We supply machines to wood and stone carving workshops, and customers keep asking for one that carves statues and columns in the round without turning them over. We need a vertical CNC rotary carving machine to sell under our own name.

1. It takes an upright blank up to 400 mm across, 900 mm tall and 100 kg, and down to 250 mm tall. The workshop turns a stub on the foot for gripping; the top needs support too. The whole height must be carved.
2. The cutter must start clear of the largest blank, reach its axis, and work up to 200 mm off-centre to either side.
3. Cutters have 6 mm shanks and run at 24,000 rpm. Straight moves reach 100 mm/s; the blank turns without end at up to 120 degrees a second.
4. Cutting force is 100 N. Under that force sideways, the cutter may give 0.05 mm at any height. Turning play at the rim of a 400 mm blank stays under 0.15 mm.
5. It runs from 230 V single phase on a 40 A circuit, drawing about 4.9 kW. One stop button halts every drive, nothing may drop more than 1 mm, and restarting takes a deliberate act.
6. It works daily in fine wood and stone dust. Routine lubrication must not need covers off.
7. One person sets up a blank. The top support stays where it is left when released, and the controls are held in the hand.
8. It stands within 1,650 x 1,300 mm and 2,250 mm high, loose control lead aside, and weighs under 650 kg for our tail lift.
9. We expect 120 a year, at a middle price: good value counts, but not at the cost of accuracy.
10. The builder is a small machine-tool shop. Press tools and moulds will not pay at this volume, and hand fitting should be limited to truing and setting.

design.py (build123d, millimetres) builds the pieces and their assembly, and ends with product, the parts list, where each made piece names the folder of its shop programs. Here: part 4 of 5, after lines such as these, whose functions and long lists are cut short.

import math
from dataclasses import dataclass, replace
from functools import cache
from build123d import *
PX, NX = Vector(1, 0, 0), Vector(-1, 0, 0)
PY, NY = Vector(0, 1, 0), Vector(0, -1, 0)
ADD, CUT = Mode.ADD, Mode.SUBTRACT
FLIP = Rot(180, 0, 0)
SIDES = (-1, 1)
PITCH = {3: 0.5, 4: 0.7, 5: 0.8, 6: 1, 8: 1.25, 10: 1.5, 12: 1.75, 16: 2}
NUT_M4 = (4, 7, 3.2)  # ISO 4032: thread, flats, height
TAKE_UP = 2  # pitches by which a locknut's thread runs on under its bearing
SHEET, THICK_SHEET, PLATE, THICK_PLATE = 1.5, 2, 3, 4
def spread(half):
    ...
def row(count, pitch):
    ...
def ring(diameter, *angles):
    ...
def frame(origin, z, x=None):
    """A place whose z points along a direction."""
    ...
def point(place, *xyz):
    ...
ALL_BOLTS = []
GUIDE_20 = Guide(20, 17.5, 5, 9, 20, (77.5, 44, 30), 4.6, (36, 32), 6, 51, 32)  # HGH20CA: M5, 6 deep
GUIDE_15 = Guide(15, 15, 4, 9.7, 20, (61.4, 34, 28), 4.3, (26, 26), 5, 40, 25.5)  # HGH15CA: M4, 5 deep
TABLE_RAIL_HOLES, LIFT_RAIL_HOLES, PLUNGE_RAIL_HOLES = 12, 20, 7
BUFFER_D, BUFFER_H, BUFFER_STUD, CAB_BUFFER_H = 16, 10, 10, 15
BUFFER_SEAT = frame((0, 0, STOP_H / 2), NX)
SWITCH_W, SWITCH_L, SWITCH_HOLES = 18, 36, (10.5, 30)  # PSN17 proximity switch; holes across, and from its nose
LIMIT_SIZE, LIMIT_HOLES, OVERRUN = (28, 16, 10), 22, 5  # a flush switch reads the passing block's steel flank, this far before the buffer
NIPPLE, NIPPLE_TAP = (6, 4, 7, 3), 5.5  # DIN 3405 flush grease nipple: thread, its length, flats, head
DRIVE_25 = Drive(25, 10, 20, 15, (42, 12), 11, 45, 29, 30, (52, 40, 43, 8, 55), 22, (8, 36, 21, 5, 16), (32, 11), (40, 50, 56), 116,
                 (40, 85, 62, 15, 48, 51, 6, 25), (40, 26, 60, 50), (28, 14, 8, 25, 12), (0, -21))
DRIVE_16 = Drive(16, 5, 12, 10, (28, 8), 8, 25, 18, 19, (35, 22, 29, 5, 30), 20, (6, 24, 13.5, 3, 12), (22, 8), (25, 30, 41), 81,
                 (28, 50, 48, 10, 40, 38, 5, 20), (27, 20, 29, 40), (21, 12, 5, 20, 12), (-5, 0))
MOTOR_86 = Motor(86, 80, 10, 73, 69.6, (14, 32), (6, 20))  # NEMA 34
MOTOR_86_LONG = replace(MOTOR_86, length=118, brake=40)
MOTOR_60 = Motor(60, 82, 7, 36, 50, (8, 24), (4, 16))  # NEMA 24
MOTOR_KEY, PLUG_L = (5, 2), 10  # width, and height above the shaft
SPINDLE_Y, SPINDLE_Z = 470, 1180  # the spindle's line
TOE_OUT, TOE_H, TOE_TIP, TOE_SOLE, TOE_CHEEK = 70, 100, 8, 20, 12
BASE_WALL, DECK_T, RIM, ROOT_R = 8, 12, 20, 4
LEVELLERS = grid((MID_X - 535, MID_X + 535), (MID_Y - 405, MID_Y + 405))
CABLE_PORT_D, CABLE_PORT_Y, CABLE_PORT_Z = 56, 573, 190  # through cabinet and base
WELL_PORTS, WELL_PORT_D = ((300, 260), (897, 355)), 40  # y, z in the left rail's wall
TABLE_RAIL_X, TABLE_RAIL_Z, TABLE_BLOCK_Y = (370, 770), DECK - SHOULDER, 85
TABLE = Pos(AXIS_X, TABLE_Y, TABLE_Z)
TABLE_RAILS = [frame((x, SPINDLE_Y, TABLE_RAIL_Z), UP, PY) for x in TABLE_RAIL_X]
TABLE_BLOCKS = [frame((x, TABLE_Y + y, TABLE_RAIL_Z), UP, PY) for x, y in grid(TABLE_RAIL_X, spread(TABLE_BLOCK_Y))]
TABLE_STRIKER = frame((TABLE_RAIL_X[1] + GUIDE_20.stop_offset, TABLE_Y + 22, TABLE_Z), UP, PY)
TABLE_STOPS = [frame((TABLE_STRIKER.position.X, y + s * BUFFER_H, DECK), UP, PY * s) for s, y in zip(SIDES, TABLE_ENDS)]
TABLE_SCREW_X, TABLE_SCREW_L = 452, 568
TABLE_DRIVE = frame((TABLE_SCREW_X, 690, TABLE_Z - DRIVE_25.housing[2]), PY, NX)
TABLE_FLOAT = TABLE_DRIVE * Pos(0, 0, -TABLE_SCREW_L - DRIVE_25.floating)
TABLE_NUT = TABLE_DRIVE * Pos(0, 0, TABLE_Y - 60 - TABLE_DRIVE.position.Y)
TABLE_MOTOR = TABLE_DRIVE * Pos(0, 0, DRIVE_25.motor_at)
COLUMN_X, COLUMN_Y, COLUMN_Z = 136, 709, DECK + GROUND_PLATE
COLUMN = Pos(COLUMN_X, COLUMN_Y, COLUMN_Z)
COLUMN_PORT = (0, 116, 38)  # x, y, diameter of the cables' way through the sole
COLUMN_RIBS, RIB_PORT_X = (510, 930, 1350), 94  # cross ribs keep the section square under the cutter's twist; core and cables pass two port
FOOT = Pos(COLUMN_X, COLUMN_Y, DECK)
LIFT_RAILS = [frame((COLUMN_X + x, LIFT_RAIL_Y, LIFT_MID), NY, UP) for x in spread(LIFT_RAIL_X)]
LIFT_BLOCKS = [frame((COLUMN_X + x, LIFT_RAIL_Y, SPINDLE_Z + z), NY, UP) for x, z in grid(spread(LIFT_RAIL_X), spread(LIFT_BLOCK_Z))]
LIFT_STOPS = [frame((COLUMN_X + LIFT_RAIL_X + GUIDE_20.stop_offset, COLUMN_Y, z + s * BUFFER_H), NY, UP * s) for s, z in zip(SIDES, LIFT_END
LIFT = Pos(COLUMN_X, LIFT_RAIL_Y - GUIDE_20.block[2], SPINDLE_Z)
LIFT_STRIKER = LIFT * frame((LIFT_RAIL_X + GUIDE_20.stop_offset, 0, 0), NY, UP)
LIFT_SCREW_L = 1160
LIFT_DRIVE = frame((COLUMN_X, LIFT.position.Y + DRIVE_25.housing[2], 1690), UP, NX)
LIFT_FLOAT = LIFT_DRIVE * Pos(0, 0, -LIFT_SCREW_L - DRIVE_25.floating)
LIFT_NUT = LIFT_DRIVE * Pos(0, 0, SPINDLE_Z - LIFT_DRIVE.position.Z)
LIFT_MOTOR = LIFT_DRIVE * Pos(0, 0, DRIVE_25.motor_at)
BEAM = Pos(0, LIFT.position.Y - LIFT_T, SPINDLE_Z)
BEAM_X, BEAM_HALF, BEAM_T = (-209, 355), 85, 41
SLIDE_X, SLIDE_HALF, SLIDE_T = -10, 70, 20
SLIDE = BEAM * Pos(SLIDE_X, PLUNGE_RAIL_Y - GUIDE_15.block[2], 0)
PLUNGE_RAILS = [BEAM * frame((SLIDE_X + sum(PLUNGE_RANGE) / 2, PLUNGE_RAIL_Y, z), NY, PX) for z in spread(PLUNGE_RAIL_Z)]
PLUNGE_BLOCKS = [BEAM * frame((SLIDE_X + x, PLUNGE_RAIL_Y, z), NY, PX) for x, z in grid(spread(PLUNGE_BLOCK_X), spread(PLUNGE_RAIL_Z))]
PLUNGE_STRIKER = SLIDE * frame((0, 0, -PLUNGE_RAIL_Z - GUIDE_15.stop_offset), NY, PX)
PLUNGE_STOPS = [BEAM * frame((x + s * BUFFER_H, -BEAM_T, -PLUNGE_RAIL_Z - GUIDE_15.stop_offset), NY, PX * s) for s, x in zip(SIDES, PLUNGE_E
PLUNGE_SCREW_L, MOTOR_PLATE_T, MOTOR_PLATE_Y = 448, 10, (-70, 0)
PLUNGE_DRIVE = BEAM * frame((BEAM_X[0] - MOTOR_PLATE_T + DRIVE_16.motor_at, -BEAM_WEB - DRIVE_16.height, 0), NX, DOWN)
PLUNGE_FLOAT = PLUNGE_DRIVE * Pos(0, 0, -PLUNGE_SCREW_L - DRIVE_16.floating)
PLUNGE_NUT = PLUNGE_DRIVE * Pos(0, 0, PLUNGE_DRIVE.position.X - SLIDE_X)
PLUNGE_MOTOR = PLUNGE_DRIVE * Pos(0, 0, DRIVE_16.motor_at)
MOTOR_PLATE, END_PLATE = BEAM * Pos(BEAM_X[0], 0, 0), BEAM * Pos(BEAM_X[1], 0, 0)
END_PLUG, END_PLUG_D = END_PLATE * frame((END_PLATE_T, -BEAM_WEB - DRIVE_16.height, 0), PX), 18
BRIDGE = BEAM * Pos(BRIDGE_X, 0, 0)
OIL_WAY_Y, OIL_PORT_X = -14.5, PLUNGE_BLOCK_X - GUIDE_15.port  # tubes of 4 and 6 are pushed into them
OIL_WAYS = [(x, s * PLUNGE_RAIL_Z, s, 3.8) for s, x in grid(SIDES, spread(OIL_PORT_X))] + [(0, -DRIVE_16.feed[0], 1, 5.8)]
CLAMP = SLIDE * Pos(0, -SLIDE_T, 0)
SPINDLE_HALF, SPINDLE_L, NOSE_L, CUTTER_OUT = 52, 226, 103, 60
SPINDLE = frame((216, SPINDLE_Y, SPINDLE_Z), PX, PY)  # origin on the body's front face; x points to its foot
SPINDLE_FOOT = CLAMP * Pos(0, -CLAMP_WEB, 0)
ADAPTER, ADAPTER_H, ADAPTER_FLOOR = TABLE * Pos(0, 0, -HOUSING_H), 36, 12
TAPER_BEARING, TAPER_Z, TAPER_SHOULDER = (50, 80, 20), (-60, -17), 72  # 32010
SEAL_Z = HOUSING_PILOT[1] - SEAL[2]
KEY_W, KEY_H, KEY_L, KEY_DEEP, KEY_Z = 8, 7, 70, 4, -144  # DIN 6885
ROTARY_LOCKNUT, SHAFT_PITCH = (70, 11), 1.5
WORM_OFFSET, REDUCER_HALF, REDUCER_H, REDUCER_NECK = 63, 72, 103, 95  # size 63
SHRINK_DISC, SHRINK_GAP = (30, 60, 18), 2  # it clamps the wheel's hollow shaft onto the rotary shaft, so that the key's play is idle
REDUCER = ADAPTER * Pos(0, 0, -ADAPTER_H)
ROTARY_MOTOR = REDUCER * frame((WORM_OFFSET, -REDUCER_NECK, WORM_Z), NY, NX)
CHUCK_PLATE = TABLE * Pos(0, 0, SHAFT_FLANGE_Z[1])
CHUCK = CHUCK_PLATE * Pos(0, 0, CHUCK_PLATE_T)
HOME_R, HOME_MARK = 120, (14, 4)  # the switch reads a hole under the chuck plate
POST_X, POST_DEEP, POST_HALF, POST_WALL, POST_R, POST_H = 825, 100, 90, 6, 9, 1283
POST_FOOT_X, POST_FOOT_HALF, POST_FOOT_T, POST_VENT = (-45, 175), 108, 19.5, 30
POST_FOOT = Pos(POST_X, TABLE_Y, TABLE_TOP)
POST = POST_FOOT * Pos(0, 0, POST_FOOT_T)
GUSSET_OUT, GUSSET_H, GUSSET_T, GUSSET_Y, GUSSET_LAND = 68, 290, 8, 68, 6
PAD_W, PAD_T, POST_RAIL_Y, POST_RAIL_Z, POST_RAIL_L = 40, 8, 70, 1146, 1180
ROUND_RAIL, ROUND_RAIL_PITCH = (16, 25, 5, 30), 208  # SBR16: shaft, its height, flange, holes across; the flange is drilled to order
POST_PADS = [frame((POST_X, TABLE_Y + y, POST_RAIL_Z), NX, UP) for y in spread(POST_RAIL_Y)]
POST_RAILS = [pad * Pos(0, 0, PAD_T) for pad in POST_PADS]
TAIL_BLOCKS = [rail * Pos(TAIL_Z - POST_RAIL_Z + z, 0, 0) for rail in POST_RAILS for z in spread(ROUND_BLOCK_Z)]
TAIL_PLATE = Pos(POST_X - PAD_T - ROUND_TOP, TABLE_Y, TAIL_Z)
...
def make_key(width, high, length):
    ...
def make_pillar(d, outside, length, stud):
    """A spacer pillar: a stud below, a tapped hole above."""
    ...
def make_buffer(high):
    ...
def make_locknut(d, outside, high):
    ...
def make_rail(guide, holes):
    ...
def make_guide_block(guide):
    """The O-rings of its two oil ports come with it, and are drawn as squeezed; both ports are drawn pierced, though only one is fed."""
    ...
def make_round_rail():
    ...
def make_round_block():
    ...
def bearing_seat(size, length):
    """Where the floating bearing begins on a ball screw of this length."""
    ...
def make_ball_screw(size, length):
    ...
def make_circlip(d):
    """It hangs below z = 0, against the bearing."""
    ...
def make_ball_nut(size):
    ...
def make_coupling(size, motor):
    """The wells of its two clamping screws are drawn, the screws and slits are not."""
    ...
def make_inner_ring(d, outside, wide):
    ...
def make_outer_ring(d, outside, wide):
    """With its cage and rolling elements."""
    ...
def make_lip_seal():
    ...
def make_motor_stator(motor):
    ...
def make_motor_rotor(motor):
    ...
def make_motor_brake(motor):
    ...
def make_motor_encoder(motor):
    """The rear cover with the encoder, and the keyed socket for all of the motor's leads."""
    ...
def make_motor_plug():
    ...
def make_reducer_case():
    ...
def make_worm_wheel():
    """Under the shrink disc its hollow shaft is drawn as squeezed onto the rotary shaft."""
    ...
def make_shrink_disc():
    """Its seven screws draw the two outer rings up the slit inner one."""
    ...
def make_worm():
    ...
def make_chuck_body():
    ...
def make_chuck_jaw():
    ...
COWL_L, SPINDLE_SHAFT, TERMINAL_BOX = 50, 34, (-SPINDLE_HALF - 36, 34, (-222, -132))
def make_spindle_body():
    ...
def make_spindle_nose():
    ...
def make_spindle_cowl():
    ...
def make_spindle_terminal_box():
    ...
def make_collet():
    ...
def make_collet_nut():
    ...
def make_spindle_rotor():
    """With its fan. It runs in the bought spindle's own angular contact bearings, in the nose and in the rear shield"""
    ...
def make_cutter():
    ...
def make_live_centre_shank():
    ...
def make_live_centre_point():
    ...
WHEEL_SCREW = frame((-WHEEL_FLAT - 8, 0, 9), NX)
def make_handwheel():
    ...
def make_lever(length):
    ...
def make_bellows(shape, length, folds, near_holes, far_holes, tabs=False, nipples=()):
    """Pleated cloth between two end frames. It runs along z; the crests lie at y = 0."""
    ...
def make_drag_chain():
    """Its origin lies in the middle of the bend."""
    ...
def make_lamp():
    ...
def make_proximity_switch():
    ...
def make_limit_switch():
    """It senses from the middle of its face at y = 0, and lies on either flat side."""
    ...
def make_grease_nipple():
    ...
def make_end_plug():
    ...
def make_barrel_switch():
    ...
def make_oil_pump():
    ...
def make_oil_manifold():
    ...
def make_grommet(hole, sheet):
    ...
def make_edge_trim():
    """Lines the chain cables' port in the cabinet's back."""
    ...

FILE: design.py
def make_gland(thread, flats, bore, high):
    with BuildPart() as gland:
        hexagon(flats, (0, 3.5))
        turned([(0, -8), (thread / 2, -8), (thread / 2, 5.5), (thread * 0.2 + flats * 0.4, 5.5), (thread * 0.2 + flats * 0.4, high - 5), (thread / 2, high), (0, high)])
        rod(bore, (-8, high), CUT)
    return gland.part


# ================================================================ bought: electrical gear
def panel_fitting(head):
    """A fitting for a 22 mm hole, with this outline in front of the panel."""
    with BuildPart() as fitting:
        turned([(0, -38), (9, -38), (9, -16), (11, -16), (11, 0)] + head)
    return fitting.part


def make_stop_button():
    return panel_fitting([(21, 0), (21, 2), (14, 2), (14, 14), (20, 14), (20, 24, 5), (0, 27)])


def make_start_button():
    return panel_fitting([(20, 0), (20, 2), (15, 2), (15, 12, 1), (12, 12), (12, 14), (0, 14)])


def make_run_lamp():
    return panel_fitting([(14, 0), (14, 6, 1), (11, 6), (10, 11, 3), (0, 11)])


def make_inlet():
    r = INLET_D / 2
    with BuildPart() as inlet:
        turned([(0, -38), (r - 2, -38), (r - 2, -16), (r, -16), (r, 0), (r + 5, 0), (r + 5, 4), (r + 2, 4), (r + 2, 24), (r - 1, 24), (r - 1, 6), (0, 6)])
    return inlet.part


def make_isolator_switch():
    side, deep = ISOLATOR_SIZE
    with BuildPart() as switch:
        block(spread(side / 2), spread(side / 2), (-SHEET - deep, -SHEET), radius=3)
        rod(6, (-SHEET, 12))
        rods(ISOLATOR_BOLTS.within(ISOLATOR).spots, 4, (-13, 0), CUT)
    return switch.part


def make_isolator_handle():
    side, thick = ISOLATOR_PLATE
    with BuildPart() as handle:
        block(spread(side / 2), spread(side / 2), (0, thick), radius=4)
        rod(36, (thick, 16))
        block(spread(5), spread(18), (16, 30), radius=3)
        rod(6, (0, 13), CUT)
        rod(7, spread(5), CUT, frame((0, 10, 23), PX))
        clear(ISOLATOR, ISOLATOR_BOLTS)
    return handle.part


def make_braking_resistor():
    with BuildPart() as resistor:
        add(electrical_unit(RESISTOR_SIZE, RESISTOR_BOLTS.within(RESISTOR), 1, []))
    return resistor.part


def make_pendant():
    with BuildPart() as pendant:
        prism("Z", (0, 32), mirrored([(42, -120, 18), (42, -20, 30), (55, 10, 30), (55, 120, 14)]))
        fillet(pendant.faces().sort_by(Axis.Z)[-1].edges(), 5)
        block(spread(38), (45, 100), (31, 32), CUT, 3)
        with Locations((0, -40, 32)):
            with GridLocations(17, 24, 4, 5):
                Box(13, 17, 1.2, align=LOW)
        rod(16, (0, 14), at=frame((0, -120, 16), NY))
    return pendant.part


def make_lock_case():
    with BuildPart() as case:
        block(spread(15), (LOCK_HOLES[0] - 7, LOCK_HOLES[1] + 7), (0, 3), radius=6)
        block(spread(14), (LOCK_HOLES[0] + 6, LOCK_HOLES[1] - 6), (3, 9), radius=5)
        rod(22, (-CAB_RETURN - PLATE, 0))
        rod(12.06, (-CAB_RETURN - PLATE, 9), CUT)
        clear(LOCK, LOCK_BOLTS)
    return case.part


def make_lock_handle():
    back = -CAB_RETURN - PLATE - LOCK_PLAY
    with BuildPart() as handle:
        rod(12, (back, 9.3))
        block(spread(9), (-10, 72), (9.3, 15), radius=5)
        block((-LOCK_SLOT[1], 8), spread(8), (back - 3, back), radius=5)
    return handle.part


def make_fan():
    with BuildPart() as fan:
        block(spread(FAN_SIZE / 2), spread(FAN_SIZE / 2), (0, 25), radius=6)
        turned(oblong((22, FAN_SIZE / 2 - 3), (0, 25)), CUT)
        with Locations((0, 0, 12)):
            with PolarLocations(39, 7):
                Box(39, 26, 1.5, rotation=(35, 0, 0))
        rods(FAN_BOLTS.within(FAN).spots, 4, (-25, 0), CUT)
    return fan.part


def make_dust_filter():
    """A magnetic frame under the fan; its mesh is left out."""
    half = FAN_SIZE / 2
    with BuildPart() as screen:
        block(spread(half + 15), spread(half + 15), (-3, 0), radius=6)
        for ys in ((-half, -2), (2, half)):
            block(spread(half), ys, (-3, 0), CUT, 2)
    return screen.part


def electrical_unit(size, ears, along, terminals):
    """A case on a mounting plate; its ears stand out along x (0) or y (1). Terminals are blocks (xs, ys) on its front."""
    halves = [size[0] / 2, size[1] / 2]
    with BuildPart() as unit:
        block(*map(spread, halves), (0, EAR_T))
        halves[along] -= 12
        block(*map(spread, halves), (EAR_T, size[2]), radius=2)
        for xs, ys in terminals:
            block(xs, ys, (size[2], size[2] + TERMINAL_H))
        clear(Pos(), ears)
    return unit.part


TERMINAL_H = 10


def make_step_drive():
    return electrical_unit(DRIVE_SIZE, DRIVE_EARS, 1, [(spread(7), ys) for ys in ((28, 58), (-6, 22), (-58, -12))])


def make_inverter():
    return electrical_unit(INVERTER_SIZE, INVERTER_EARS, 1, [(spread(50), (-74, -56)), (spread(50), (-44, -32)), (spread(32), (10, 66))])


def make_motor_supply():
    return electrical_unit(SUPPLY_SIZE, SUPPLY_EARS, 0, [((-100, 100), spread(8))])


def make_mains_filter():
    return electrical_unit(FILTER_SIZE, FILTER_EARS, 0, [((s * 30, s * 44), spread(18)) for s in SIDES])


def make_din_rail():
    """IEC 60715, 35 x 7.5."""
    with BuildPart() as rail:
        prism("X", spread(DIN_L / 2), mirrored([(13.5, 0), (13.5, 6.5), (17.5, 6.5), (17.5, 7.5), (12.5, 7.5), (12.5, 1)]))
        clear(Pos(), DIN_HOLES)
    return rail.part


def make_din_unit(width, height, deep, nose):
    """A module that snaps behind the lips of the rail."""
    hooks = [(17, -2.5), (17, -1), (17.5, -1), (17.5, 0)]
    side = hooks[::-1] + [(20, -2.5), (20, 0), (height / 2, 0), (height / 2, deep), (22.5, deep), (22.5, deep + nose)]
    with BuildPart() as unit:
        prism("X", spread(width / 2), mirrored(side))
    return unit.part


DIN_UNITS = {"breaker": (36, 82, 48, 20), "contactor": (45, 77, 62, 22), "supply": (40, 90, 96, 4), "terminals": (50, 66, 34, 6)}


# ================================================================ the machine
def at(places, piece):
    return [place * piece for place in places]

def screws(name):
    return [spot * Pos(0, 0, b.grip) * make_screw(b.d, b.length, b.button) for b in ALL_BOLTS if b.name == name for spot in b.spots]


def each(name, first, last=None):
    """Names of copies: each("Pin", 4) are the first four, each("Pin", 5, 8) the next."""
    return [f"{name}-{k}" for k in range(first if last else 1, (last or first) + 1)]


def named(bolts):
    before = sum(len(b.spots) for b in ALL_BOLTS[:ALL_BOLTS.index(bolts)] if b.name == bolts.name)
    return each(bolts.name, before + 1, before + len(bolts.spots))


def clinched(piece):
    before = sum(len(CLINCH_NUTS[other]) for other in list(CLINCH_NUTS)[:list(CLINCH_NUTS).index(piece)])
    return each("Clinch nut", before + 1, before + len(CLINCH_NUTS[piece]))


BIG_DRIVES, BIG_FLOATS, BIG_NUTS = (TABLE_DRIVE, LIFT_DRIVE), (TABLE_FLOAT, LIFT_FLOAT), (TABLE_NUT, LIFT_NUT)
BIG_SCREWS = ((TABLE_DRIVE, TABLE_SCREW_L), (LIFT_DRIVE, LIFT_SCREW_L))
PAIRS_20 = [drive * Pos(0, 0, DRIVE_25.wall + k * DRIVE_25.bearing[1]) for drive in BIG_DRIVES for k in (0, 1)]
PAIR_12 = [PLUNGE_DRIVE * Pos(0, 0, DRIVE_16.wall + k * DRIVE_16.bearing[1]) for k in (0, 1)]
FAR_20 = [drive * Pos(0, 0, bearing_seat(DRIVE_25, length)) for drive, length in BIG_SCREWS]
FAR_12 = PLUNGE_DRIVE * Pos(0, 0, bearing_seat(DRIVE_16, PLUNGE_SCREW_L))
BEARING_20, BEARING_12 = (DRIVE_25.journal, *DRIVE_25.bearing), (DRIVE_16.journal, *DRIVE_16.bearing)
TAPERS = [TABLE * Pos(0, 0, z) for z in TAPER_Z]
PANEL_FITTINGS = (STOP_BUTTON, RUN_LAMP, START_BUTTON)
STOPS = TABLE_STOPS + LIFT_STOPS + PLUNGE_STOPS
DOWELS = FOOT_DOWELS + POST_DOWELS + BEAM_DOWELS + CLAMP_DOWELS + COLUMN_DOWELS
EARTH_STUDS = [(EARTH_STUD, THICK_SHEET), *[(place, SHEET) for place in (FLOOR_STUD, *DOOR_STUDS)]]
PIVOT_SEATS = [CABINET * Pos(x, y, CAB_SILL) for x, y in PIVOTS]
WELL_GROMMET = frame((TABLE_RAIL_X[0] + BASE_WALL / 2, *WELL_PORTS[0]), PX)
MOTOR_PLUGS = [place * Pos(motor.socket[0], 0, motor.socket[1]) for place, motor in ((TABLE_MOTOR, MOTOR_86), (ROTARY_MOTOR, MOTOR_86), (LIFT_MOTOR, MOTOR_86_LONG), (PLUNGE_MOTOR, MOTOR_60))]
HOME_SWITCH = CHUCK_PLATE * Pos(HOME_R, 0, -1.5)


# ================================================================ wiring
EARTH = "#7fb521 plastic"


def cable(d, finish, *way):
    """A cable along corners (x, y, z) or (x, y, z, radius); five diameters if none is given. A body's name holds for the corners after it."""
    body, corners = "frame", []
    for item in way:
        if isinstance(item, str):
            body = item
        else:
            corners.append((body, Vector(*tuple(item)[:3]), (*item, 5 * d)[3]))
    legs = [b[1] - a[1] for a, b in zip(corners, corners[1:])]
    room = [leg.length / (1 if k in (0, len(legs) - 1) else 2) for k, leg in enumerate(legs)]
    through = [(*corners[0][:2], legs[0].normalized())]
    for k, (body, corner, radius) in enumerate(corners[1:-1]):
        before, after = legs[k].normalized(), legs[k + 1].normalized()
        half = math.radians(before.get_angle(after)) / 2
        cut = min(radius * math.tan(half), room[k], room[k + 1])
        crown = [(body, corner + (after - before).normalized() * cut * math.tan(half / 2), (before + after).normalized())] if half > 0.4 else []
        through += [(body, corner - before * cut, before), *crown, (body, corner + after * cut, after)]
    through.append((*corners[-1][:2], legs[-1].normalized()))
    return {"d": d, "finish": finish, "through": [p for p, last in zip(through, [None] + through) if not last or (p[1] - last[1]).length > 2]}


def sweeping(*corners):
    """Corners of a free loop, rounded as widely as they allow."""
    return [(*corner, 500) for corner in corners]


def socket(name):
    return point(BOARD, *BOARD_SOCKETS[name], BOARD_SIZE[2])


def front(place, size, u, v):
    """A screw terminal on the front of a unit."""
    return point(place, u, v, size[2] + TERMINAL_H)


def din_terminal(place, kind, u, side):
    """An upper (1) or lower (-1) terminal of a rail module."""
    _, high, deep, _ = DIN_UNITS[kind]
    return point(place, u, side * (high / 2 - 5), deep)


def out_to(terminal, x):
    return [terminal, (x, terminal.Y, terminal.Z)]


def down_to(terminal, z):
    return [terminal, (terminal.X, terminal.Y, z)]


def in_from(terminal, x):
    return out_to(terminal, x)[::-1]


def jumper(d, finish, a, b, x):
    return cable(d, finish, *out_to(a, x), *in_from(b, x))


def overhead(d, finish, a, b, x, z):
    return cable(d, finish, *out_to(a, x), (x, a.Y, z), (x, b.Y, z), *in_from(b, x))


def lead(switch, out=LEAD_OUT):
    return [point(switch, SWITCH_L + u, 0, SWITCH_FOOT / 2) for u in (out, 0)]


def limit_lead(switch, end, out=LEAD_OUT):
    length, deep, high = LIMIT_SIZE
    return [point(switch, end * (length / 2 + u), -deep / 2, high / 2) for u in (out, 0)]


def plug(k, v, out):
    return [point(MOTOR_PLUGS[k], PLUG_L + u, v, 0) for u in (out, 0)]


def into_base(terminal, x, lane, then):
    """Through the port in one of its 4 x 3 lanes, and on under the deck to below the corner then."""
    y, z = CABLE_PORT_Y + 9 * lane[0], CABLE_PORT_Z + 10 * lane[1]
    return [*out_to(terminal, x), *[(x, y, terminal.Z)] * (abs(terminal.Z - z) > 25), (x, y, z), (then[0], y, z), (then[0], then[1], z), then]


def to_table_motor(terminal, x, lane, v):
    corner, end = plug(0, v, 90 + v)
    return [*into_base(terminal, x, lane, tuple(corner)), end]


def to_rotary(terminal, x, lane, v):
    """Through the rail's wall, and down into the loop that follows the table."""
    y, z = WELL_PORTS[0][0] + v, WELL_PORTS[0][1]
    return [*into_base(terminal, x, lane, (320 + v, y, z)), *sweeping((425, y, z), (425, y, 100)), "table", (545, y - 60, 100, 500)]


def up_column(terminal, x, lane, k, top):
    """Through the sole and the ribs' left ports to the corner top."""
    left, y = COLUMN_X - RIB_PORT_X, COLUMN_Y + COLUMN_PORT[1] + 8 * k
    return [*into_base(terminal, x, lane, (COLUMN_X, y, 520)), (left, y, 640), (left, y, COLUMN_Z + COLUMN_RIBS[-1] + 25), (top[0], top[1], top[2] - 60), top]


def stud_tip(k):
    place, t = EARTH_STUDS[k]
    return point(place, 0, 0, STUD_L - t)


def door_strap(body, tip, side):
    """A loop past the door's pivot, then along the floor to the cabinet's stud."""
    floor = stud_tip(1)
    return cable(3, EARTH, body, tip, (tip.X, tip.Y, 205), "frame", *sweeping((floor.X, tip.Y - 30 * side, 215), (floor.X, tip.Y - 30 * side, 150)), *down_to(floor, 150)[::-1])


def out_of_back(x, lane):
    """Over the drives, through the cabinet's back, and up the gap beside the base."""
    return [(u, CHAIN.position.Y + lane, z, 30) for u, z in ((x, 342), (-6, 342), (-6, 430))]


def up_chain(start, lane):
    x, near, z = start[-1]
    y, top = CHAIN.position.Y + lane, CHAIN_TOP + CHAIN_R - 2
    return [*start, *[(x, y, z)] * (abs(y - near) > 30), *out_of_back(x, lane), (CHAIN_X, y, 500), (CHAIN_X, y, top, CHAIN_R), (CHAIN_END.position.X, y, top, CHAIN_R), "beam"]


def in_box(lane, z):
    return CHAIN_END.position.X, CHAIN.position.Y + lane, z


def out_of_box(lane, v):
    x, y, z = BOX_PORT.position + (0, v, 28)
    return [in_box(lane, 1215), (x, y, 1215), (x, y, z)]


# Supply rails
#   230 V, 40 A, in 6 mm2: inlet, lockable isolator, breaker, filter, terminals. From there to the 24 V supply, and through the contactor to inverter and 60 V supply.
#   At rated load the inverter takes 3.9 kW at a power factor of 0.65 and the supplies 1 kW: 30 A.
#   60 V, 13 A: motor supply to the four step drives.   24 V, 2.5 A: control supply to the interface board, fused there; the board makes 5 V, 0.5 A.
#   Stop and start buttons lie in the contactor's 24 V coil: a stop cuts inverter and drives, and the brake falls in, as it does when the lift's drive trips.
#   The inverter then lives on the spindle's 3.3 kJ and brakes it into the resistor in 6 s (0.45 Nm, 1.1 kW at first).
#   The four drives' ready contacts and the inverter's fault relay lie in one chain to the pendant's alarm input: a trip or a broken lead halts the program.
#   Earth: inlet to the gear plate's stud; from there to inverter, 60 V supply, base and the cabinet's stud, and on to both doors.
#   A cable's cores, lugs and plugs at the cabinet's end, and the ties that hold it, are left out
# Loads                     driver or input                      cable
#   table motor, 6 A        step drive 1                         4 x 0.75 and encoder, through the base
#   rotary motor, 6 A       step drive 2                         4 x 0.75 and encoder, in a loop under the deck
#   plunge motor, 5 A       step drive 3                         4 x 0.75 and encoder, in the drag chain
#   lift motor, 6 A         step drive 4                         4 x 0.75 and encoder, inside the column
#   lift brake, 0.4 A       relay K1 on the board                2 x 0.5, inside the column
#   spindle, 11 A           inverter, started by relay K2        4 x 1.5 screened, in drag chain and conduit
#   seven switches, 10 mA   optocouplers on the board            3 x 0.25 each; those of the slides are normally closed, so that a broken lead reads as a trip
#   braking resistor, 5 A   the inverter's chopper               2 x 1.5
#   work lamp, fan          24 V sockets on the board            2 x 0.5 each
#   pendant                 step, direction, inputs, alarm, 24 V 26 x 0.08 screened
def wiring():
    black, grey, red, white, orange = "black rubber", "grey plastic", "#c8281e plastic", "white plastic", "#e07818 plastic"
    table, rotary, plunge, lift = drives = [{name: front(place, DRIVE_SIZE, 0, v) for name, v in (("step", 43), ("encoder", 8), ("motor", -24), ("supply", -50))} for place in STEP_DRIVES]
    breaker, contactor, supply, strip = (lambda u, side, unit=unit: din_terminal(*unit, u, side)
                                         for unit in ((BREAKER, "breaker"), (CONTACTOR, "contactor"), (CONTROL_SUPPLY, "supply"), (TERMINALS, "terminals")))
    stop, run, start = ([point(place, 0, v, -38) for v in spread(4.5)] for place in (STOP_BUTTON, RUN_LAMP, START_BUTTON))
    live, ground = (point(INLET, u, 0, -38) for u in (-7, 6))
    isolator_in, isolator_out = ISOLATOR.position + (-14, -48, -ISOLATOR_SIZE[0] / 2), ISOLATOR.position + (-15, -SHEET - ISOLATOR_SIZE[1], 14)
    chopper, inverter_in, inverter_earth, inverter_out = (point(INVERTER, u, -74, INVERTER_SIZE[2] + TERMINAL_H / 2) for u in (-44, -26, -8, 30))
    stud, fan, resistor = stud_tip(0), point(FAN, -33, FAN_SIZE / 2, 12), point(RESISTOR, -12, 12 - RESISTOR_SIZE[1] / 2, 12)
    mains = [
        cable(10, black, live, (live.X, 998, live.Z), (live.X, 998, 270), *down_to(isolator_in, 320)[::-1]),
        cable(10, black, isolator_out, isolator_out - (0, 50, 0), (-218, 900, isolator_out.Z), (-218, breaker(0, 1).Y, isolator_out.Z), *in_from(breaker(0, 1), -218)),
        jumper(10, black, breaker(0, -1), front(FILTER, FILTER_SIZE, 37, 0), -122), jumper(10, black, front(FILTER, FILTER_SIZE, -37, 0), strip(-15, -1), -118),
        jumper(10, black, strip(-15, 1), contactor(0, 1), -168), jumper(5, black, strip(15, -1), supply(8, -1), -155),
        cable(10, black, *out_to(contactor(8, -1), -170), (-170, contactor(8, -1).Y, 165), (-170, 290, 165), (-170, 370, 135), *down_to(inverter_in, 135)[::-1]),
        cable(6, white, *down_to(chopper, 145), *down_to(resistor, 145)[::-1]),
        jumper(6, black, contactor(-12, -1), front(MOTOR_SUPPLY, SUPPLY_SIZE, 90, 0), -180),
        cable(5, EARTH, ground, (ground.X, stud.Y, ground.Z), *in_from(stud, ground.X)),
        cable(5, EARTH, *out_to(stud, -160), (-160, stud.Y, 152), *down_to(inverter_earth, 152)[::-1]),
        jumper(4, EARTH, stud, front(MOTOR_SUPPLY, SUPPLY_SIZE, 72, 0), -172),
        cable(4, EARTH, *out_to(stud, stud_tip(1).X), (stud_tip(1).X, stud.Y, 165), *down_to(stud_tip(1), 165)[::-1]),
        door_strap("front door", stud_tip(2), 1), door_strap("rear door", stud_tip(3), -1),
        cable(4, EARTH, *into_base(stud, -94, (-1.5, 1), tuple(point(EARTH_BOLT.spots[0], 0, 0, EARTH_BOLT.grip + 4)))),
    ]
    controls = [
        *[jumper(5, red, front(MOTOR_SUPPLY, SUPPLY_SIZE, -20 * k - 30, 0), drive["supply"], 6 * k - 194) for k, drive in enumerate(drives)],
        *[overhead(5, grey, socket(name), drive["step"], 6 * k - 172, 372) for k, (name, drive) in enumerate(zip(("table", "rotary", "plunge", "lift"), drives))],
        jumper(4, red, supply(-8, 1), socket("supply"), -150), jumper(5, grey, socket("inverter"), front(INVERTER, INVERTER_SIZE, 0, -38), -208),
        cable(4, red, *out_to(socket("buttons"), stop[0].X), *down_to(stop[0], socket("buttons").Z)[::-1]), cable(3, red, *down_to(stop[1], 360), *down_to(start[0], 360)[::-1]),
        *[cable(4, red, *down_to(button, contactor(u, 1).Z), *in_from(contactor(u, 1), button.X)) for button, u in ((start[1], 17), (run[0], -17))],
        jumper(3, red, contactor(-10, 1), supply(8, 1), -146),
        *[cable(2, colour, *out_to(socket("fan") + PY * u, fan.X + u), (fan.X + u, socket("fan").Y + u, fan.Z), fan + PX * u) for colour, u in ((red, -1.25), (black, 1.25))],
    ]
    limit = limit_lead(LIFT_LIMIT, -1)[1]
    in_base = [
        cable(7, orange, *to_table_motor(table["motor"], -168, (-1.5, -1), -10)), cable(5, grey, *to_table_motor(table["encoder"], -156, (-0.5, -1), 0)),
        cable(7, orange, *to_rotary(rotary["motor"], -178, (0.5, -1), -9), *plug(1, 7, 44)), cable(5, grey, *to_rotary(rotary["encoder"], -163, (1.5, -1), 0), *plug(1, -7, 44)),
        cable(3.5, grey, *to_rotary(socket("rotary home"), -72, (-0.5, 1), 8), (545, 248, 205), *down_to(point(HOME_SWITCH, 0, 0, -45), 205)[::-1]),
        cable(7, orange, *up_column(lift["motor"], -188, (-1.5, 0), -1.5, tuple(plug(2, 9, 37)[0])), plug(2, 9, 0)[1]),
        cable(5, grey, *up_column(lift["encoder"], -170, (-0.5, 0), -0.4, tuple(plug(2, -1, 37)[0])), plug(2, -1, 0)[1]),
        cable(4, red, *up_column(socket("brake"), -84, (0.5, 0), 0.5, tuple(plug(2, -9, 37)[0])), plug(2, -9, 0)[1]),
        cable(3.5, grey, *up_column(socket("lift limit"), -78, (1.5, 0), 1.4, (28, 835, 1890)), *down_to(limit, 1890)[::-1]),
        *[cable(3.5, grey, *into_base(socket(name), x, lane, tuple(corner)), end)
          for name, (corner, end), x, lane in (("table home", lead(TABLE_SWITCH), -60, (1.5, 1)), ("table limit", limit_lead(TABLE_LIMIT, 1), -66, (0.5, 1)))],
        cable(3.5, grey, *out_to(socket("lift home"), -141), (-141, CHAIN.position.Y - 27, socket("lift home").Z), *out_of_back(-141, -27), *lead(LIFT_SWITCH, 24)),
    ]
    gland, nipple = point(CONDUIT_GLAND, 0, 0, 30), point(SPINDLE, (TERMINAL_BOX[0] - SPINDLE_HALF) / 2, 0, TERMINAL_BOX[2][0] - 24)
    conduit = [*sweeping((gland.X, gland.Y, 1395), (-340, 500, 1415), (-405, 430, 1290), (-335, 405, 1075)), "slide", *sweeping((-200, 400, 1075), nipple - (85, 0, 0)), nipple]
    floor, lamp = SPINDLE_Z - BEAM_HALF + 5.5, point(LAMP, -13.6, 21, 12)
    far_limit = limit_lead(PLUNGE_LIMIT, 1)[1]
    on_beam = [
        cable(10, black, *up_chain(down_to(inverter_out, 135), -19), in_box(-19, 1170), (gland.X, gland.Y, 1170), gland + (0, 0, -0.1), *conduit), cable(22, black, "beam", gland, *conduit),
        cable(7, orange, *up_chain(out_to(plunge["motor"], -192), -9), in_box(-9, floor), *plug(3, -8, 33.5)),
        cable(5, grey, *up_chain(out_to(plunge["encoder"], -176), -1), in_box(-1, floor + 8), *plug(3, 6, 25.5)),
        cable(3.5, grey, *up_chain(out_to(socket("plunge home"), -145), 6), *out_of_box(6, -2.5), (-125, 680, 1295), *lead(PLUNGE_SWITCH, 30)),
        cable(4, black, *up_chain(out_to(socket("lamp"), -153), 12), *out_of_box(12, 2.5), (-125, 686, 1295), (-40, lamp.Y, 1269), (lamp.X - 80, lamp.Y, 1269), lamp - (30, 0, 0), lamp),
        cable(3.5, grey, *up_chain(out_to(socket("plunge limit"), -149), 18), in_box(18, 1215), (-245, 740, 1215), (-245, 690, far_limit.Z), *in_from(far_limit, -245)),
    ]
    pump, feed = point(OILER, 0, -24, 11), point(MANIFOLD, -55, 0, 8)
    outlets = [point(MANIFOLD, x, -18, 8) for x in row(4, 16)]
    inlets, last = [point(SLIDE, x, OIL_WAY_Y, edge * SLIDE_HALF) for x, _, edge, _ in OIL_WAYS], point(MANIFOLD, 55, 0, 8)
    oil = [  # the pump serves the plunge's four blocks and its nut; table and lift have grease nipples
        cable(4, red, "beam", pump, *sweeping(pump - (0, 70, 0), (-255, 530, 1080)), "slide", *sweeping((-130, 540, 1080), feed - (70, 0, 0)), feed),
        *[cable(4, white, "slide", p, p - (0, 13 + 6 * k, 0), *sweeping(*[(-105, p.Y - 13 - 6 * k, z) for z in (p.Z, 1088 - 6 * k)]), *down_to(inlet, 1088 - 6 * k)[::-1])
          for k, (p, inlet) in enumerate(zip(outlets[:2], inlets[:2]))],
        *[cable(4, white, "slide", p, p - (0, 15, 0), p + (0, -15, 30), *down_to(inlet, p.Z + 30)[::-1]) for p, inlet in zip(outlets[2:], inlets[2:4])],
        cable(6, white, "slide", last, last + (20, 0, 0), last + (20, 0, 42), *down_to(inlets[4], last.Z + 42)[::-1]),
    ]
    handset, exit_ = point(PENDANT, 0, -134, 16), PENDANT_GLAND.position
    coil = [(-190 - 6 * k + 0.7 * x, -30 + 4 * k + y, 3 + 6 * k + n) for k in range(4) for n, (x, y) in enumerate(ring(320 - 10 * k, *range(250, 610, 60)))]
    pendant = cable(6, black, handset, *sweeping(handset - (0, 150, 0), (-262, -130, 260), (-300, -200, 3), *coil, (-560, -20, 3), (-540, 140, 3), (exit_.X - 90, exit_.Y + 20, 30)),
                    (exit_.X, exit_.Y, 40), (exit_.X, exit_.Y, socket("pendant").Z), *in_from(socket("pendant"), exit_.X))
    return mains + controls + in_base + on_beam + oil + [pendant]


if __name__ == "__main__":
    assembly = Compound(children=[
        make_base(),  # Base-1
        *at(spots(LEVELLERS, 50), make_levelling_screw()),  # Levelling screw
        *at(spots(LEVELLERS, TOE_SOLE), make_nut(16, 24, 14.8)),  # Levelling nut
        WELL_GROMMET * make_grommet(WELL_PORT_D, BASE_WALL),  # Base grommet-1
        FOOT * make_column_foot(),  # Column foot-1
        COLUMN * make_column(),  # Column-1
        *at([d * Pos(0, 0, -DOWEL_L / 2) for d in DOWELS], make_dowel()),  # Dowel
        # guides
        *at(TABLE_RAILS, make_rail(GUIDE_20, TABLE_RAIL_HOLES)),  # Table rail

        *at(LIFT_RAILS, make_rail(GUIDE_20, LIFT_RAIL_HOLES)),  # Lift rail
        *at(PLUNGE_RAILS, make_rail(GUIDE_15, PLUNGE_RAIL_HOLES)),  # Plunge rail
        *at(TABLE_BLOCKS + LIFT_BLOCKS, make_guide_block(GUIDE_20)),  # Guide block 20
        *at(PLUNGE_BLOCKS, make_guide_block(GUIDE_15)),  # Guide block 15
        *at(STOPS, make_stop_block()),  # Stop block
        *at([stop * BUFFER_SEAT for stop in STOPS], make_buffer(BUFFER_H)),  # Buffer
        *at((TABLE_STRIKER, LIFT_STRIKER, PLUNGE_STRIKER), make_striker()),  # Striker
        *at(TABLE_NIPPLES + LIFT_NIPPLES, make_grease_nipple()),  # Grease nipple
        # table and lift drives
        TABLE_DRIVE * make_ball_screw(DRIVE_25, TABLE_SCREW_L),  # Table ball screw-1
        TABLE_NUT * make_ball_nut(DRIVE_25),  # Table ball nut-1
        LIFT_DRIVE * make_ball_screw(DRIVE_25, LIFT_SCREW_L),  # Lift ball screw-1
        LIFT_NUT * make_ball_nut(DRIVE_25),  # Lift ball nut-1
        *at(BIG_NUTS, make_nut_housing_25()),  # Nut housing 25
        *at(BIG_DRIVES, make_fixed_support_20()),  # Fixed support 20
        *at(BIG_DRIVES, make_bearing_cap_20()),  # Bearing cap 20
        *at(BIG_FLOATS, make_floating_support_20()),  # Floating support 20
        *at(PAIRS_20, make_inner_ring(*BEARING_20)),  # Bearing 7004 inner
        *at(PAIRS_20, make_outer_ring(*BEARING_20)),  # Bearing 7004 outer
        *at(FAR_20, make_inner_ring(*BEARING_20)),  # Bearing 6004 inner
        *at(FAR_20, make_outer_ring(*BEARING_20)),  # Bearing 6004 outer
        *at(FAR_20, make_circlip(DRIVE_25.journal)),  # Circlip 20
        *at([drive * Pos(0, 0, DRIVE_25.fixed) for drive in BIG_DRIVES], make_locknut(DRIVE_25.journal, *DRIVE_25.locknut)),  # Locknut M20
        *at(BIG_DRIVES, make_coupling(DRIVE_25, MOTOR_86)),  # Coupling 40
        *at((TABLE_MOTOR, LIFT_MOTOR), make_motor_mount()),  # Motor mount
        *at((TABLE_MOTOR, ROTARY_MOTOR), make_motor_stator(MOTOR_86)),  # Motor 86 stator
        *at((TABLE_MOTOR, ROTARY_MOTOR), make_motor_rotor(MOTOR_86)),  # Motor 86 rotor
        *at((TABLE_MOTOR, ROTARY_MOTOR), make_motor_encoder(MOTOR_86)),  # Motor 86 encoder
        LIFT_MOTOR * make_motor_stator(MOTOR_86_LONG),  # Lift motor stator-1
        LIFT_MOTOR * make_motor_rotor(MOTOR_86_LONG),  # Lift motor rotor-1
        LIFT_MOTOR * make_motor_brake(MOTOR_86_LONG),  # Lift motor brake-1
        LIFT_MOTOR * make_motor_encoder(MOTOR_86_LONG),  # Lift motor encoder-1
        # beam and plunge drive
        LIFT * make_lift_plate(),  # Lift plate-1
        BEAM * make_beam(),  # Beam-1
        END_PLATE * make_beam_end_plate(),  # Beam end plate-1
        END_PLUG * make_end_plug(),  # End plug-1
        BRIDGE * make_bellows_bridge(),  # Bellows bridge-1
        MOTOR_PLATE * make_plunge_motor_plate(),  # Plunge motor plate-1
        PLUNGE_DRIVE * make_ball_screw(DRIVE_16, PLUNGE_SCREW_L),  # Plunge ball screw-1
        PLUNGE_NUT * make_ball_nut(DRIVE_16),  # Plunge ball nut-1
        PLUNGE_NUT * make_nut_housing_16(),  # Nut housing 16-1
        PLUNGE_DRIVE * make_fixed_support_12(),  # Fixed support 12-1
        PLUNGE_DRIVE * make_bearing_cap_12(),  # Bearing cap 12-1
        PLUNGE_FLOAT * make_floating_support_12(),  # Floating support 12-1
        *at(PAIR_12, make_inner_ring(*BEARING_12)),  # Bearing 7001 inner
        *at(PAIR_12, make_outer_ring(*BEARING_12)),  # Bearing 7001 outer
        FAR_12 * make_inner_ring(*BEARING_12),  # Bearing 6001 inner-1
        FAR_12 * make_outer_ring(*BEARING_12),  # Bearing 6001 outer-1
        FAR_12 * make_circlip(DRIVE_16.journal),  # Circlip 12-1
        PLUNGE_DRIVE * Pos(0, 0, DRIVE_16.fixed) * make_locknut(DRIVE_16.journal, *DRIVE_16.locknut),  # Locknut M12-1
        PLUNGE_DRIVE * make_coupling(DRIVE_16, MOTOR_60),  # Coupling 25-1
        PLUNGE_MOTOR * make_motor_stator(MOTOR_60),  # Plunge motor stator-1
        PLUNGE_MOTOR * make_motor_rotor(MOTOR_60),  # Plunge motor rotor-1
        PLUNGE_MOTOR * make_motor_encoder(MOTOR_60),  # Plunge motor encoder-1
        *at(MOTOR_PLUGS, make_motor_plug()),  # Motor plug
        # slide and spindle
        SLIDE * make_slide(),  # Slide-1
        CLAMP * make_spindle_clamp(),  # Spindle clamp-1
        SPINDLE_FOOT * make_spindle_foot(),  # Spindle foot-1
        SPINDLE * make_spindle_body(),  # Spindle body-1
        SPINDLE * make_spindle_nose(),  # Spindle nose-1
        SPINDLE * make_spindle_cowl(),  # Spindle cowl-1
        SPINDLE * make_spindle_terminal_box(),  # Spindle terminal box-1
        SPINDLE * make_spindle_rotor(),  # Spindle rotor-1
        SPINDLE * make_collet(),  # Collet-1
        SPINDLE * make_collet_nut(),  # Collet nut-1
        SPINDLE * make_cutter(),  # Cutter-1
        MANIFOLD * make_oil_manifold(),  # Oil manifold-1
        OILER * make_oil_pump(),  # Oil pump-1
        # table and rotary axis
        TABLE * make_table(),  # Table-1
        TABLE * make_rotary_housing(),  # Rotary housing-1
        TABLE * make_rotary_shaft(),  # Rotary shaft-1
        *at(TAPERS, make_inner_ring(*TAPER_BEARING)),  # Bearing 32010 cone
        *at(TAPERS, make_outer_ring(*TAPER_BEARING)),  # Bearing 32010 cup
        TAPERS[0] * FLIP * make_locknut(TAPER_BEARING[0], *ROTARY_LOCKNUT),  # Locknut M50-1
        TABLE * Pos(0, 0, SEAL_Z) * make_lip_seal(),  # Lip seal-1
        TABLE * Pos(0, -KEY_FLOOR, KEY_Z) * make_key(KEY_W, KEY_H, KEY_L),  # Key-1
        ADAPTER * make_reducer_adapter(),  # Reducer adapter-1
        REDUCER * make_reducer_case(),  # Reducer case-1
        REDUCER * make_worm_wheel(),  # Worm wheel-1
        REDUCER * Pos(0, 0, -REDUCER_H - SHRINK_GAP) * FLIP * make_shrink_disc(),  # Shrink disc-1
        ROTARY_MOTOR * make_worm(),  # Worm-1
        CHUCK_PLATE * make_chuck_plate(),  # Chuck plate-1
        CHUCK * make_chuck_body(),  # Chuck body-1
        *at([CHUCK * Rot(0, 0, a) for a in range(0, 360, 90)], make_chuck_jaw()),  # Chuck jaw
        HOME_SWITCH * make_barrel_switch(),  # Rotary home switch-1
        TABLE * Pos(HOME_R, 0, 0) * FLIP * make_nut(12, 17, 4),  # Switch nut-1
        # post and tailstock
        POST_FOOT * brushed(make_post_foot(), POST_FOOT_T),  # Post foot-1
        POST * brushed(make_post_tube(), POST_WALL),  # Post tube-1
        POST * Pos(0, 0, POST_H) * make_post_cap(),  # Post cap-1
        *at([POST * Pos(POST_DEEP, y, 0) for y in spread(GUSSET_Y)], make_gusset()),  # Gusset
        *at(POST_PADS, make_rail_pad()),  # Rail pad
        *at(POST_RAILS, make_round_rail()),  # Post rail
        *at(TAIL_BLOCKS, make_round_block()),  # Tailstock bushing
        *at(TAIL_CLAMPS, make_tailstock_clamp()),  # Tailstock clamp
        TAIL_PLATE * make_tailstock_plate(),  # Tailstock plate-1
        TAIL * make_tailstock_body(),  # Tailstock body-1
        TAIL * make_tailstock_shim(),  # Tailstock shim-1
        *at([spot * Pos(0, 0, TAIL_BOLTS.grip - TAIL_WASHER[2]) for spot in TAIL_BOLTS.spots], make_ring(*TAIL_WASHER)),  # Tailstock washer
        STOP_POST.spots[0] * make_pillar(STOP_POST.d, STOP_POST_D, STOP_POST_L, STOP_POST.length),  # Stop post-1
        *at(PINCHES, make_ring(*DRAG_SPRING)),  # Drag spring
        *at(LOCK_LEVERS, make_lever(LOCK_LEVER_L)),  # Lock lever
        QUILL_LEVER * make_lever(QUILL_LEVER_L),  # Quill lever-1
        QUILL * make_quill(),  # Quill-1
        QUILL_CAP * make_quill_screw(),  # Quill screw-1
        QUILL_CAP * make_quill_cap(),  # Quill cap-1
        DOG_SCREW.spots[0] * Pos(0, 0, 0.4 - DOG_DEEP) * make_dog_screw(),  # Dog screw-1
        HANDWHEEL * make_handwheel(),  # Handwheel-1
        HANDWHEEL * WHEEL_SCREW * make_set_screw(5, 8),  # Handwheel screw-1
        QUILL * make_live_centre_shank(),  # Centre shank-1
        QUILL * make_live_centre_point(),  # Centre point-1
        # covers
        FRONT_PLATE * brushed(make_front_plate(), THICK_PLATE),  # Front plate-1
        FRONT_COVER * brushed(make_front_cover()),  # Front cover-1
        *at(COVER_POSTS, make_pillar(4, 7, COVER_POST_L, COVER_POST_STUDS.length)),  # Cover post
        FRONT_COVER * make_left_cover_end(),  # Left cover end-1
        FRONT_COVER * Pos(sum(COVER_X), 0, 0) * make_right_cover_end(),  # Right cover end-1
        REAR_PLATE * brushed(make_rear_plate(), THICK_PLATE),  # Rear plate-1
        SIDE_COVER * brushed(make_side_cover()),  # Side cover-1
        DECK_COVER * brushed(make_deck_cover()),  # Deck cover-1
        HATCH * brushed(make_hatch(), THICK_SHEET),  # Hatch-1
        COLUMN * brushed(make_left_strip()),  # Left strip-1
        COLUMN * brushed(make_right_strip()),  # Right strip-1
        HOOD * brushed(make_hood()),  # Hood-1
        HOOD * brushed(make_hood_front()),  # Hood front-1
        HOOD * brushed(make_hood_back()),  # Hood back-1
        *at(HOOD_POSTS, make_pillar(4, 8, HOOD_POST_L, HOOD_POST_STUDS.length)),  # Hood post
        BEAM * brushed(make_upper_beam_cover()),  # Upper beam cover-1
        BEAM * brushed(make_lower_beam_cover()),  # Lower beam cover-1
        BEAM * make_motor_box_top(),  # Motor box top-1
        BEAM * make_motor_box_floor(),  # Motor box floor-1
        BEAM * make_motor_box_cover(),  # Motor box cover-1
        FRONT_BELLOWS[0] * make_bellows(TABLE_BELLOWS, *FRONT_BELLOWS[1:], TABLE_FRAME_X, TABLE_FRAME_X),  # Front bellows-1
        REAR_BELLOWS[0] * make_bellows(TABLE_BELLOWS, *REAR_BELLOWS[1:], TABLE_FRAME_X, TABLE_FRAME_X),  # Rear bellows-1
        LOWER_BELLOWS[0] * make_bellows(LIFT_BELLOWS, *LOWER_BELLOWS[1:], LIFT_FRAME_X, LIFT_FRAME_X, nipples=[LOWER_BELLOWS[0].inverse() * n for n in LIFT_NIPPLES[::2]]),  # Lower bellows-1
        UPPER_BELLOWS[0] * make_bellows(LIFT_BELLOWS, *UPPER_BELLOWS[1:], LIFT_FRAME_X, (), True, [UPPER_BELLOWS[0].inverse() * n for n in LIFT_NIPPLES[1::2]]),  # Upper bellows-1
        LEFT_BELLOWS[0] * make_bellows(PLUNGE_BELLOWS, *LEFT_BELLOWS[1:], spread(55), PLUNGE_FRAME_X),  # Left bellows-1
        RIGHT_BELLOWS[0] * make_bellows(PLUNGE_BELLOWS, *RIGHT_BELLOWS[1:], PLUNGE_FRAME_X, PLUNGE_FRAME_X),  # Right bellows-1
        # chain, lamp and switches
        CHAIN_BRACKET * make_chain_bracket(),  # Chain bracket-1
        CHAIN * make_drag_chain(),  # Drag chain-1
        CONDUIT_GLAND * make_gland(25, 32, 22, 30),  # Conduit gland-1
        CONDUIT_GLAND * Pos(0, 0, -THICK_SHEET) * FLIP * make_nut(25, 32, 5),  # Conduit nut-1
        BOX_PORT * make_grommet(BOX_PORT_D, THICK_SHEET),  # Box grommet-1
        LAMP * make_lamp(),  # Work lamp-1
        *at((TABLE_SWITCH, LIFT_SWITCH, PLUNGE_SWITCH), make_proximity_switch()),  # Home switch
        *at((TABLE_LIMIT, LIFT_LIMIT, PLUNGE_LIMIT), make_limit_switch()),  # Limit switch
        *at((TABLE_DOG, LIFT_DOG, PLUNGE_DOG), make_switch_dog()),  # Switch dog
        # cabinet
        CABINET * brushed(make_cabinet_body()),  # Cabinet body-1
        CABINET * brushed(make_cabinet_front_end()),  # Cabinet front end-1
        CABINET * Pos(0, CAB_L, 0) * brushed(make_cabinet_rear_end()),  # Cabinet rear end-1
        MULLION * make_mullion(),  # Mullion-1
        *at(CABINET_SPACERS, make_cabinet_spacer()),  # Cabinet spacer
        *at(BUMPERS, make_buffer(CAB_BUFFER_H)),  # Cabinet buffer
        *at([bumper * Pos(0, 0, -SHEET) * FLIP for bumper in BUMPERS], make_nut(*NUT_M4)),  # Buffer nut
        CABLE_PORT * make_grommet(CABLE_PORT_D, SHEET),  # Cabinet grommet-1
        CABINET * Pos(0, *CHAIN_PORT[:2]) * make_edge_trim(),  # Edge trim-1
        FRONT_DOOR * make_front_door(),  # Front door-1
        REAR_DOOR * make_rear_door(),  # Rear door-1
        *at(PIVOT_SEATS, make_nut(*NUT_M4)),  # Pivot nut
        *at([place * Pos(0, 0, NUT_M4[2]) for place in PIVOT_SEATS], make_ring(4.3, 9, DOOR_LIFT - NUT_M4[2])),  # Pivot washer
        *at(sum(CLINCH_NUTS.values(), []), make_clinch_nut()),  # Clinch nut
        LOCK * make_lock_case(),  # Door lock case-1
        LOCK * make_lock_handle(),  # Door lock handle-1
        *at(GEAR_STANDOFFS, make_ring(4, GEAR_STANDOFF_D, STANDOFF_L)),  # Gear standoff
        GEAR * make_front_gear_plate(),  # Front gear plate-1
        GEAR * make_rear_gear_plate(),  # Rear gear plate-1
        *at([place * Pos(0, 0, -t) for place, t in EARTH_STUDS], make_earth_stud()),  # Earth stud
        *at([place for place, _ in EARTH_STUDS] + [*EARTH_BOLT.spots], make_ring(4.3, 8, EARTH_WASHER_T)),  # Earth washer
        *at([place * Pos(0, 0, EARTH_WASHER_T) for place, _ in EARTH_STUDS], make_nut(*NUT_M4)),  # Earth nut
        DIN_RAIL * make_din_rail(),  # DIN rail-1
        BREAKER * make_din_unit(*DIN_UNITS["breaker"]),  # Breaker-1
        CONTACTOR * make_din_unit(*DIN_UNITS["contactor"]),  # Contactor-1
        CONTROL_SUPPLY * make_din_unit(*DIN_UNITS["supply"]),  # Control supply-1
        TERMINALS * make_din_unit(*DIN_UNITS["terminals"]),  # Terminal block-1
        FILTER * make_mains_filter(),  # Mains filter-1
        MOTOR_SUPPLY * make_motor_supply(),  # Motor supply-1
        *at(STEP_DRIVES, make_step_drive()),  # Step drive
        INVERTER * make_inverter(),  # Inverter-1
        RESISTOR * make_braking_resistor(),  # Braking resistor-1
        *at(behind(0, RESISTOR_BOLTS), make_nut(*NUT_M4)),  # Resistor nut
        *at(BOARD_STANDOFFS, make_ring(3, BOARD_STANDOFF_D, STANDOFF_L)),  # Board standoff
        BOARD * make_interface_board(),  # Interface board-1
        FAN * make_fan(),  # Fan-1
        FAN * Pos(0, 0, -SHEET) * make_dust_filter(),  # Dust filter-1
        STOP_BUTTON * make_stop_button(),  # Stop button-1
        RUN_LAMP * make_run_lamp(),  # Run lamp-1
        START_BUTTON * make_start_button(),  # Start button-1
        INLET * make_inlet(),  # Mains inlet-1
        INLET * Pos(0, 0, -SHEET) * FLIP * make_nut(INLET_D, 38, 5),  # Inlet nut-1
        ISOLATOR * make_isolator_switch(),  # Isolator switch-1
        ISOLATOR * make_isolator_handle(),  # Isolator handle-1
        *at([place * Pos(0, 0, -SHEET) * FLIP for place in PANEL_FITTINGS], make_nut(22, 26, 5)),  # Panel nut
        PENDANT_GLAND * make_gland(12, 15, 6, 22),  # Pendant gland-1
        PENDANT_GLAND * Pos(0, 0, -SHEET) * FLIP * make_nut(12, 18, 6),  # Gland nut-1
        PENDANT * make_pendant(),  # Pendant-1
        # screws
        *screws("Button screw M3x6"),  # Button screw M3x6
        *screws("Button screw M4x6"),  # Button screw M4x6
        *screws("Button screw M4x8"),  # Button screw M4x8
        *screws("Button screw M4x10"),  # Button screw M4x10
        *screws("Button screw M4x16"),  # Button screw M4x16
        *screws("Button screw M5x12"),  # Button screw M5x12

        *screws("Cap screw M3x12"),  # Cap screw M3x12
        *screws("Cap screw M3x16"),  # Cap screw M3x16
        *screws("Cap screw M4x8"),  # Cap screw M4x8
        *screws("Cap screw M4x10"),  # Cap screw M4x10
        *screws("Cap screw M4x12"),  # Cap screw M4x12
        *screws("Cap screw M4x16"),  # Cap screw M4x16
        *screws("Cap screw M4x20"),  # Cap screw M4x20
        *screws("Cap screw M4x25"),  # Cap screw M4x25
        *screws("Cap screw M4x40"),  # Cap screw M4x40
        *screws("Cap screw M5x16"),  # Cap screw M5x16
        *screws("Cap screw M5x20"),  # Cap screw M5x20
        *screws("Cap screw M5x25"),  # Cap screw M5x25
        *screws("Cap screw M5x30"),  # Cap screw M5x30
        *screws("Cap screw M6x20"),  # Cap screw M6x20
        *screws("Cap screw M6x25"),  # Cap screw M6x25
        *screws("Cap screw M6x30"),  # Cap screw M6x30
        *screws("Cap screw M8x10"),  # Cap screw M8x10
        *screws("Cap screw M8x20"),  # Cap screw M8x20
        *screws("Cap screw M8x25"),  # Cap screw M8x25
        *screws("Cap screw M8x30"),  # Cap screw M8x30
        *screws("Cap screw M8x35"),  # Cap screw M8x35
        *screws("Cap screw M8x45"),  # Cap screw M8x45
        *screws("Cap screw M8x55"),  # Cap screw M8x55
        *screws("Cap screw M8x60"),  # Cap screw M8x60
        *screws("Cap screw M8x90"),  # Cap screw M8x90
        *screws("Cap screw M12x30"),  # Cap screw M12x30
        *screws("Cap screw M12x40"),  # Cap screw M12x40
        *screws("Cap screw M12x80"),  # Cap screw M12x80
    ])

    # ------------------------------------------------------------ pieces
    WHITE, BLUE, GREY = "#f0f0ec paint", "#1248c8 paint", "#b9bbc0 paint"
    IRON, STEEL, C45, THIN, ALUMINIUM = "cast iron", "mild steel S235", "steel C45", "steel DC01", "aluminium 6061-T6"

    def made(material, finish, *names):
        return {name: {"folder": name.lower().replace(" ", "_"), "material": material, "finish": finish} for name in names}

    def bought(what, finish=None, grams=None, threads=(), **more):
        given = {"finish": finish, "grams": grams, "threads": list(threads), **more}
        return {"bought": what} | {key: value for key, value in given.items() if value}

    def thread(d, start, end, place=Pos(), male=False, pitch=None):
        return {"male": male, "d": d, "pitch": pitch or PITCH[d], "from": point(place, 0, 0, start), "to": point(place, 0, 0, end)}

    def threads(bolts, depth):
        return [thread(bolts.d, 0, -depth, spot) for spot in bolts.spots]

    def ball_screw(name, size, length, nut_grams):
        what = f"ball screw SFU{size.d}{size.lead:02d} C7 x {length}, ends machined, oil hole in the nut's body"
        neck = thread(size.journal, size.fixed - TAKE_UP, size.fixed + size.locknut[1] + 2, male=True, pitch=1)
        return {f"{name} ball screw": bought(what, "steel", threads=[neck], material="hardened shaft steel"), f"{name} ball nut": bought(what, "steel", nut_grams)}

    def unit(what, parts):
        return {name: bought(what, *details) for name, details in parts.items()}

    def bellows(name, size, grams):
        return {name: bought(f"folding way cover {size}, coated fabric with end frames", "black fabric", grams, material="fabric")}

    PANEL_THREAD = [thread(22, 0, -16, male=True, pitch=1)]
    BLACK, DARK, LIGHT = "black plastic", "#2b2b2e paint", "#d8d8d4 plastic"
    pieces = {
        **made(IRON, WHITE, "Base"), **made(IRON, GREY, "Column"),
        **made(STEEL, GREY, "Column foot", "Table", "Post foot", "Post tube", "Post cap", "Gusset", "Rail pad"),
        **made(ALUMINIUM, "aluminium", "Lift plate", "Beam", "Beam end plate", "Bellows bridge", "Plunge motor plate", "Slide", "Spindle clamp", "Spindle foot",
               "Nut housing 25", "Nut housing 16", "Motor mount", "Tailstock plate", "Tailstock body", "Stop block", "Reducer adapter"),
        **made(ALUMINIUM, "black anodised aluminium", "Fixed support 20", "Fixed support 12", "Floating support 20", "Floating support 12", "Bearing cap 20", "Bearing cap 12", "Tailstock clamp"),
        **made(C45, "blackened steel", "Rotary housing", "Rotary shaft", "Chuck plate", "Striker"), **made(C45, "steel", "Quill", "Quill screw"), **made("phosphor bronze", "bronze", "Quill cap"),
        **made(THIN, BLUE, "Front cover", "Left cover end", "Right cover end", "Side cover", "Deck cover", "Left strip", "Right strip", "Hood", "Hood front", "Hood back",
               "Upper beam cover", "Lower beam cover", "Motor box top", "Motor box floor", "Motor box cover"),
        **made(STEEL, BLUE, "Front plate", "Rear plate"), **made(STEEL, GREY, "Chain bracket"), **made(THIN, GREY, "Hatch"), **made(THIN, "zinc steel", "Switch dog", "Tailstock shim"),
        **made(THIN, WHITE, "Cabinet body", "Cabinet front end", "Cabinet rear end", "Mullion", "Front door", "Rear door"), **made(STEEL, WHITE, "Cabinet spacer"),
        **made("galvanised steel DX51D", "zinc steel", "Front gear plate", "Rear gear plate"), **made("FR4", "green plastic", "Interface board"),
        **{b.name: bought(f"{'ISO7380' if b.button else 'ISO4762'} M{b.d}x{b.length}") for b in ALL_BOLTS},
        "Levelling screw": bought("ISO4017 M16x50"), "Levelling nut": bought("ISO4032 M16"), "Pivot washer": bought("NYLON M4"),
        **{name: bought("ISO4032 M4") for name in ("Buffer nut", "Earth nut", "Pivot nut", "Resistor nut")},
        "Dowel": bought("ISO2338 8x20"), "Handwheel screw": bought("ISO4026 M5x8"), "Clinch nut": bought("CLINCH M4"),
        "Dog screw": bought("dog-point set screw DIN 915 M8 x 20, self-locking by a nylon patch", "blackened steel", 6, [thread(8, 0, DOG_POINT[1] + 1 - DOG_SCREW.length, male=True)]),
        "Tailstock washer": bought("heavy washer DIN 7349 6.4 x 17 x 3", "zinc steel", 5), "Drag spring": bought("six disc springs DIN 2093 C16, three pairs stacked in series", "blackened steel", 3, material="spring steel"),
        "Grease nipple": bought("flush grease nipple DIN 3405 M6", "zinc steel", 2, [thread(NIPPLE[0], 0, -NIPPLE[1], male=True)]), "End plug": bought("snap-in blanking plug 18", BLACK, 1, material="LDPE"),
        "Gear standoff": bought("STANDOFF M4x10"), "Board standoff": bought("STANDOFF M3x10"), "Earth stud": bought("STUD M4x12"),
        "Earth washer": bought("toothed lock washer DIN 6798 A 4.3", "zinc steel", material="spring steel"),
        "Pendant gland": bought("GLAND M12"), "Gland nut": bought("ISO4035 M12x1.5"),
        "Table rail": bought("profile rail HGR20 x 700", "steel", 1550, material="bearing steel 100Cr6"),
        "Lift rail": bought("profile rail HGR20 x 1180", "steel", 2610, material="bearing steel 100Cr6"),
        "Plunge rail": bought("profile rail HGR15 x 400", "steel", 580, material="bearing steel 100Cr6"),
        "Guide block 20": bought("linear guide block HGH20CA, recirculating balls, steel scrapers, top oil ports with O-rings", "steel", 300, threads(GUIDE_20.block_bolts(20), GUIDE_20.thread)),
        "Guide block 15": bought("linear guide block HGH15CA, recirculating balls, steel scrapers, top oil ports with O-rings", "steel", 180, threads(GUIDE_15.block_bolts(20), GUIDE_15.thread)),
        "Post rail": bought(f"supported linear shaft SBR16 x {POST_RAIL_L}, drilled to order at {ROUND_RAIL_PITCH}", "steel", 3000),
        "Tailstock bushing": bought("open linear bearing block SBR16 with a plain graphite-bronze sleeve, adjustable, 10 kN static", "aluminium", 170, threads(ROUND_BLOCK_HOLES, 13)),
        **{name: bought(f"polyurethane rubber buffer {BUFFER_D} x {high} with M4 stud", "black rubber", 7, [thread(4, 0, -BUFFER_STUD, male=True)], material="rubber")
           for name, high in (("Buffer", BUFFER_H), ("Cabinet buffer", CAB_BUFFER_H))},
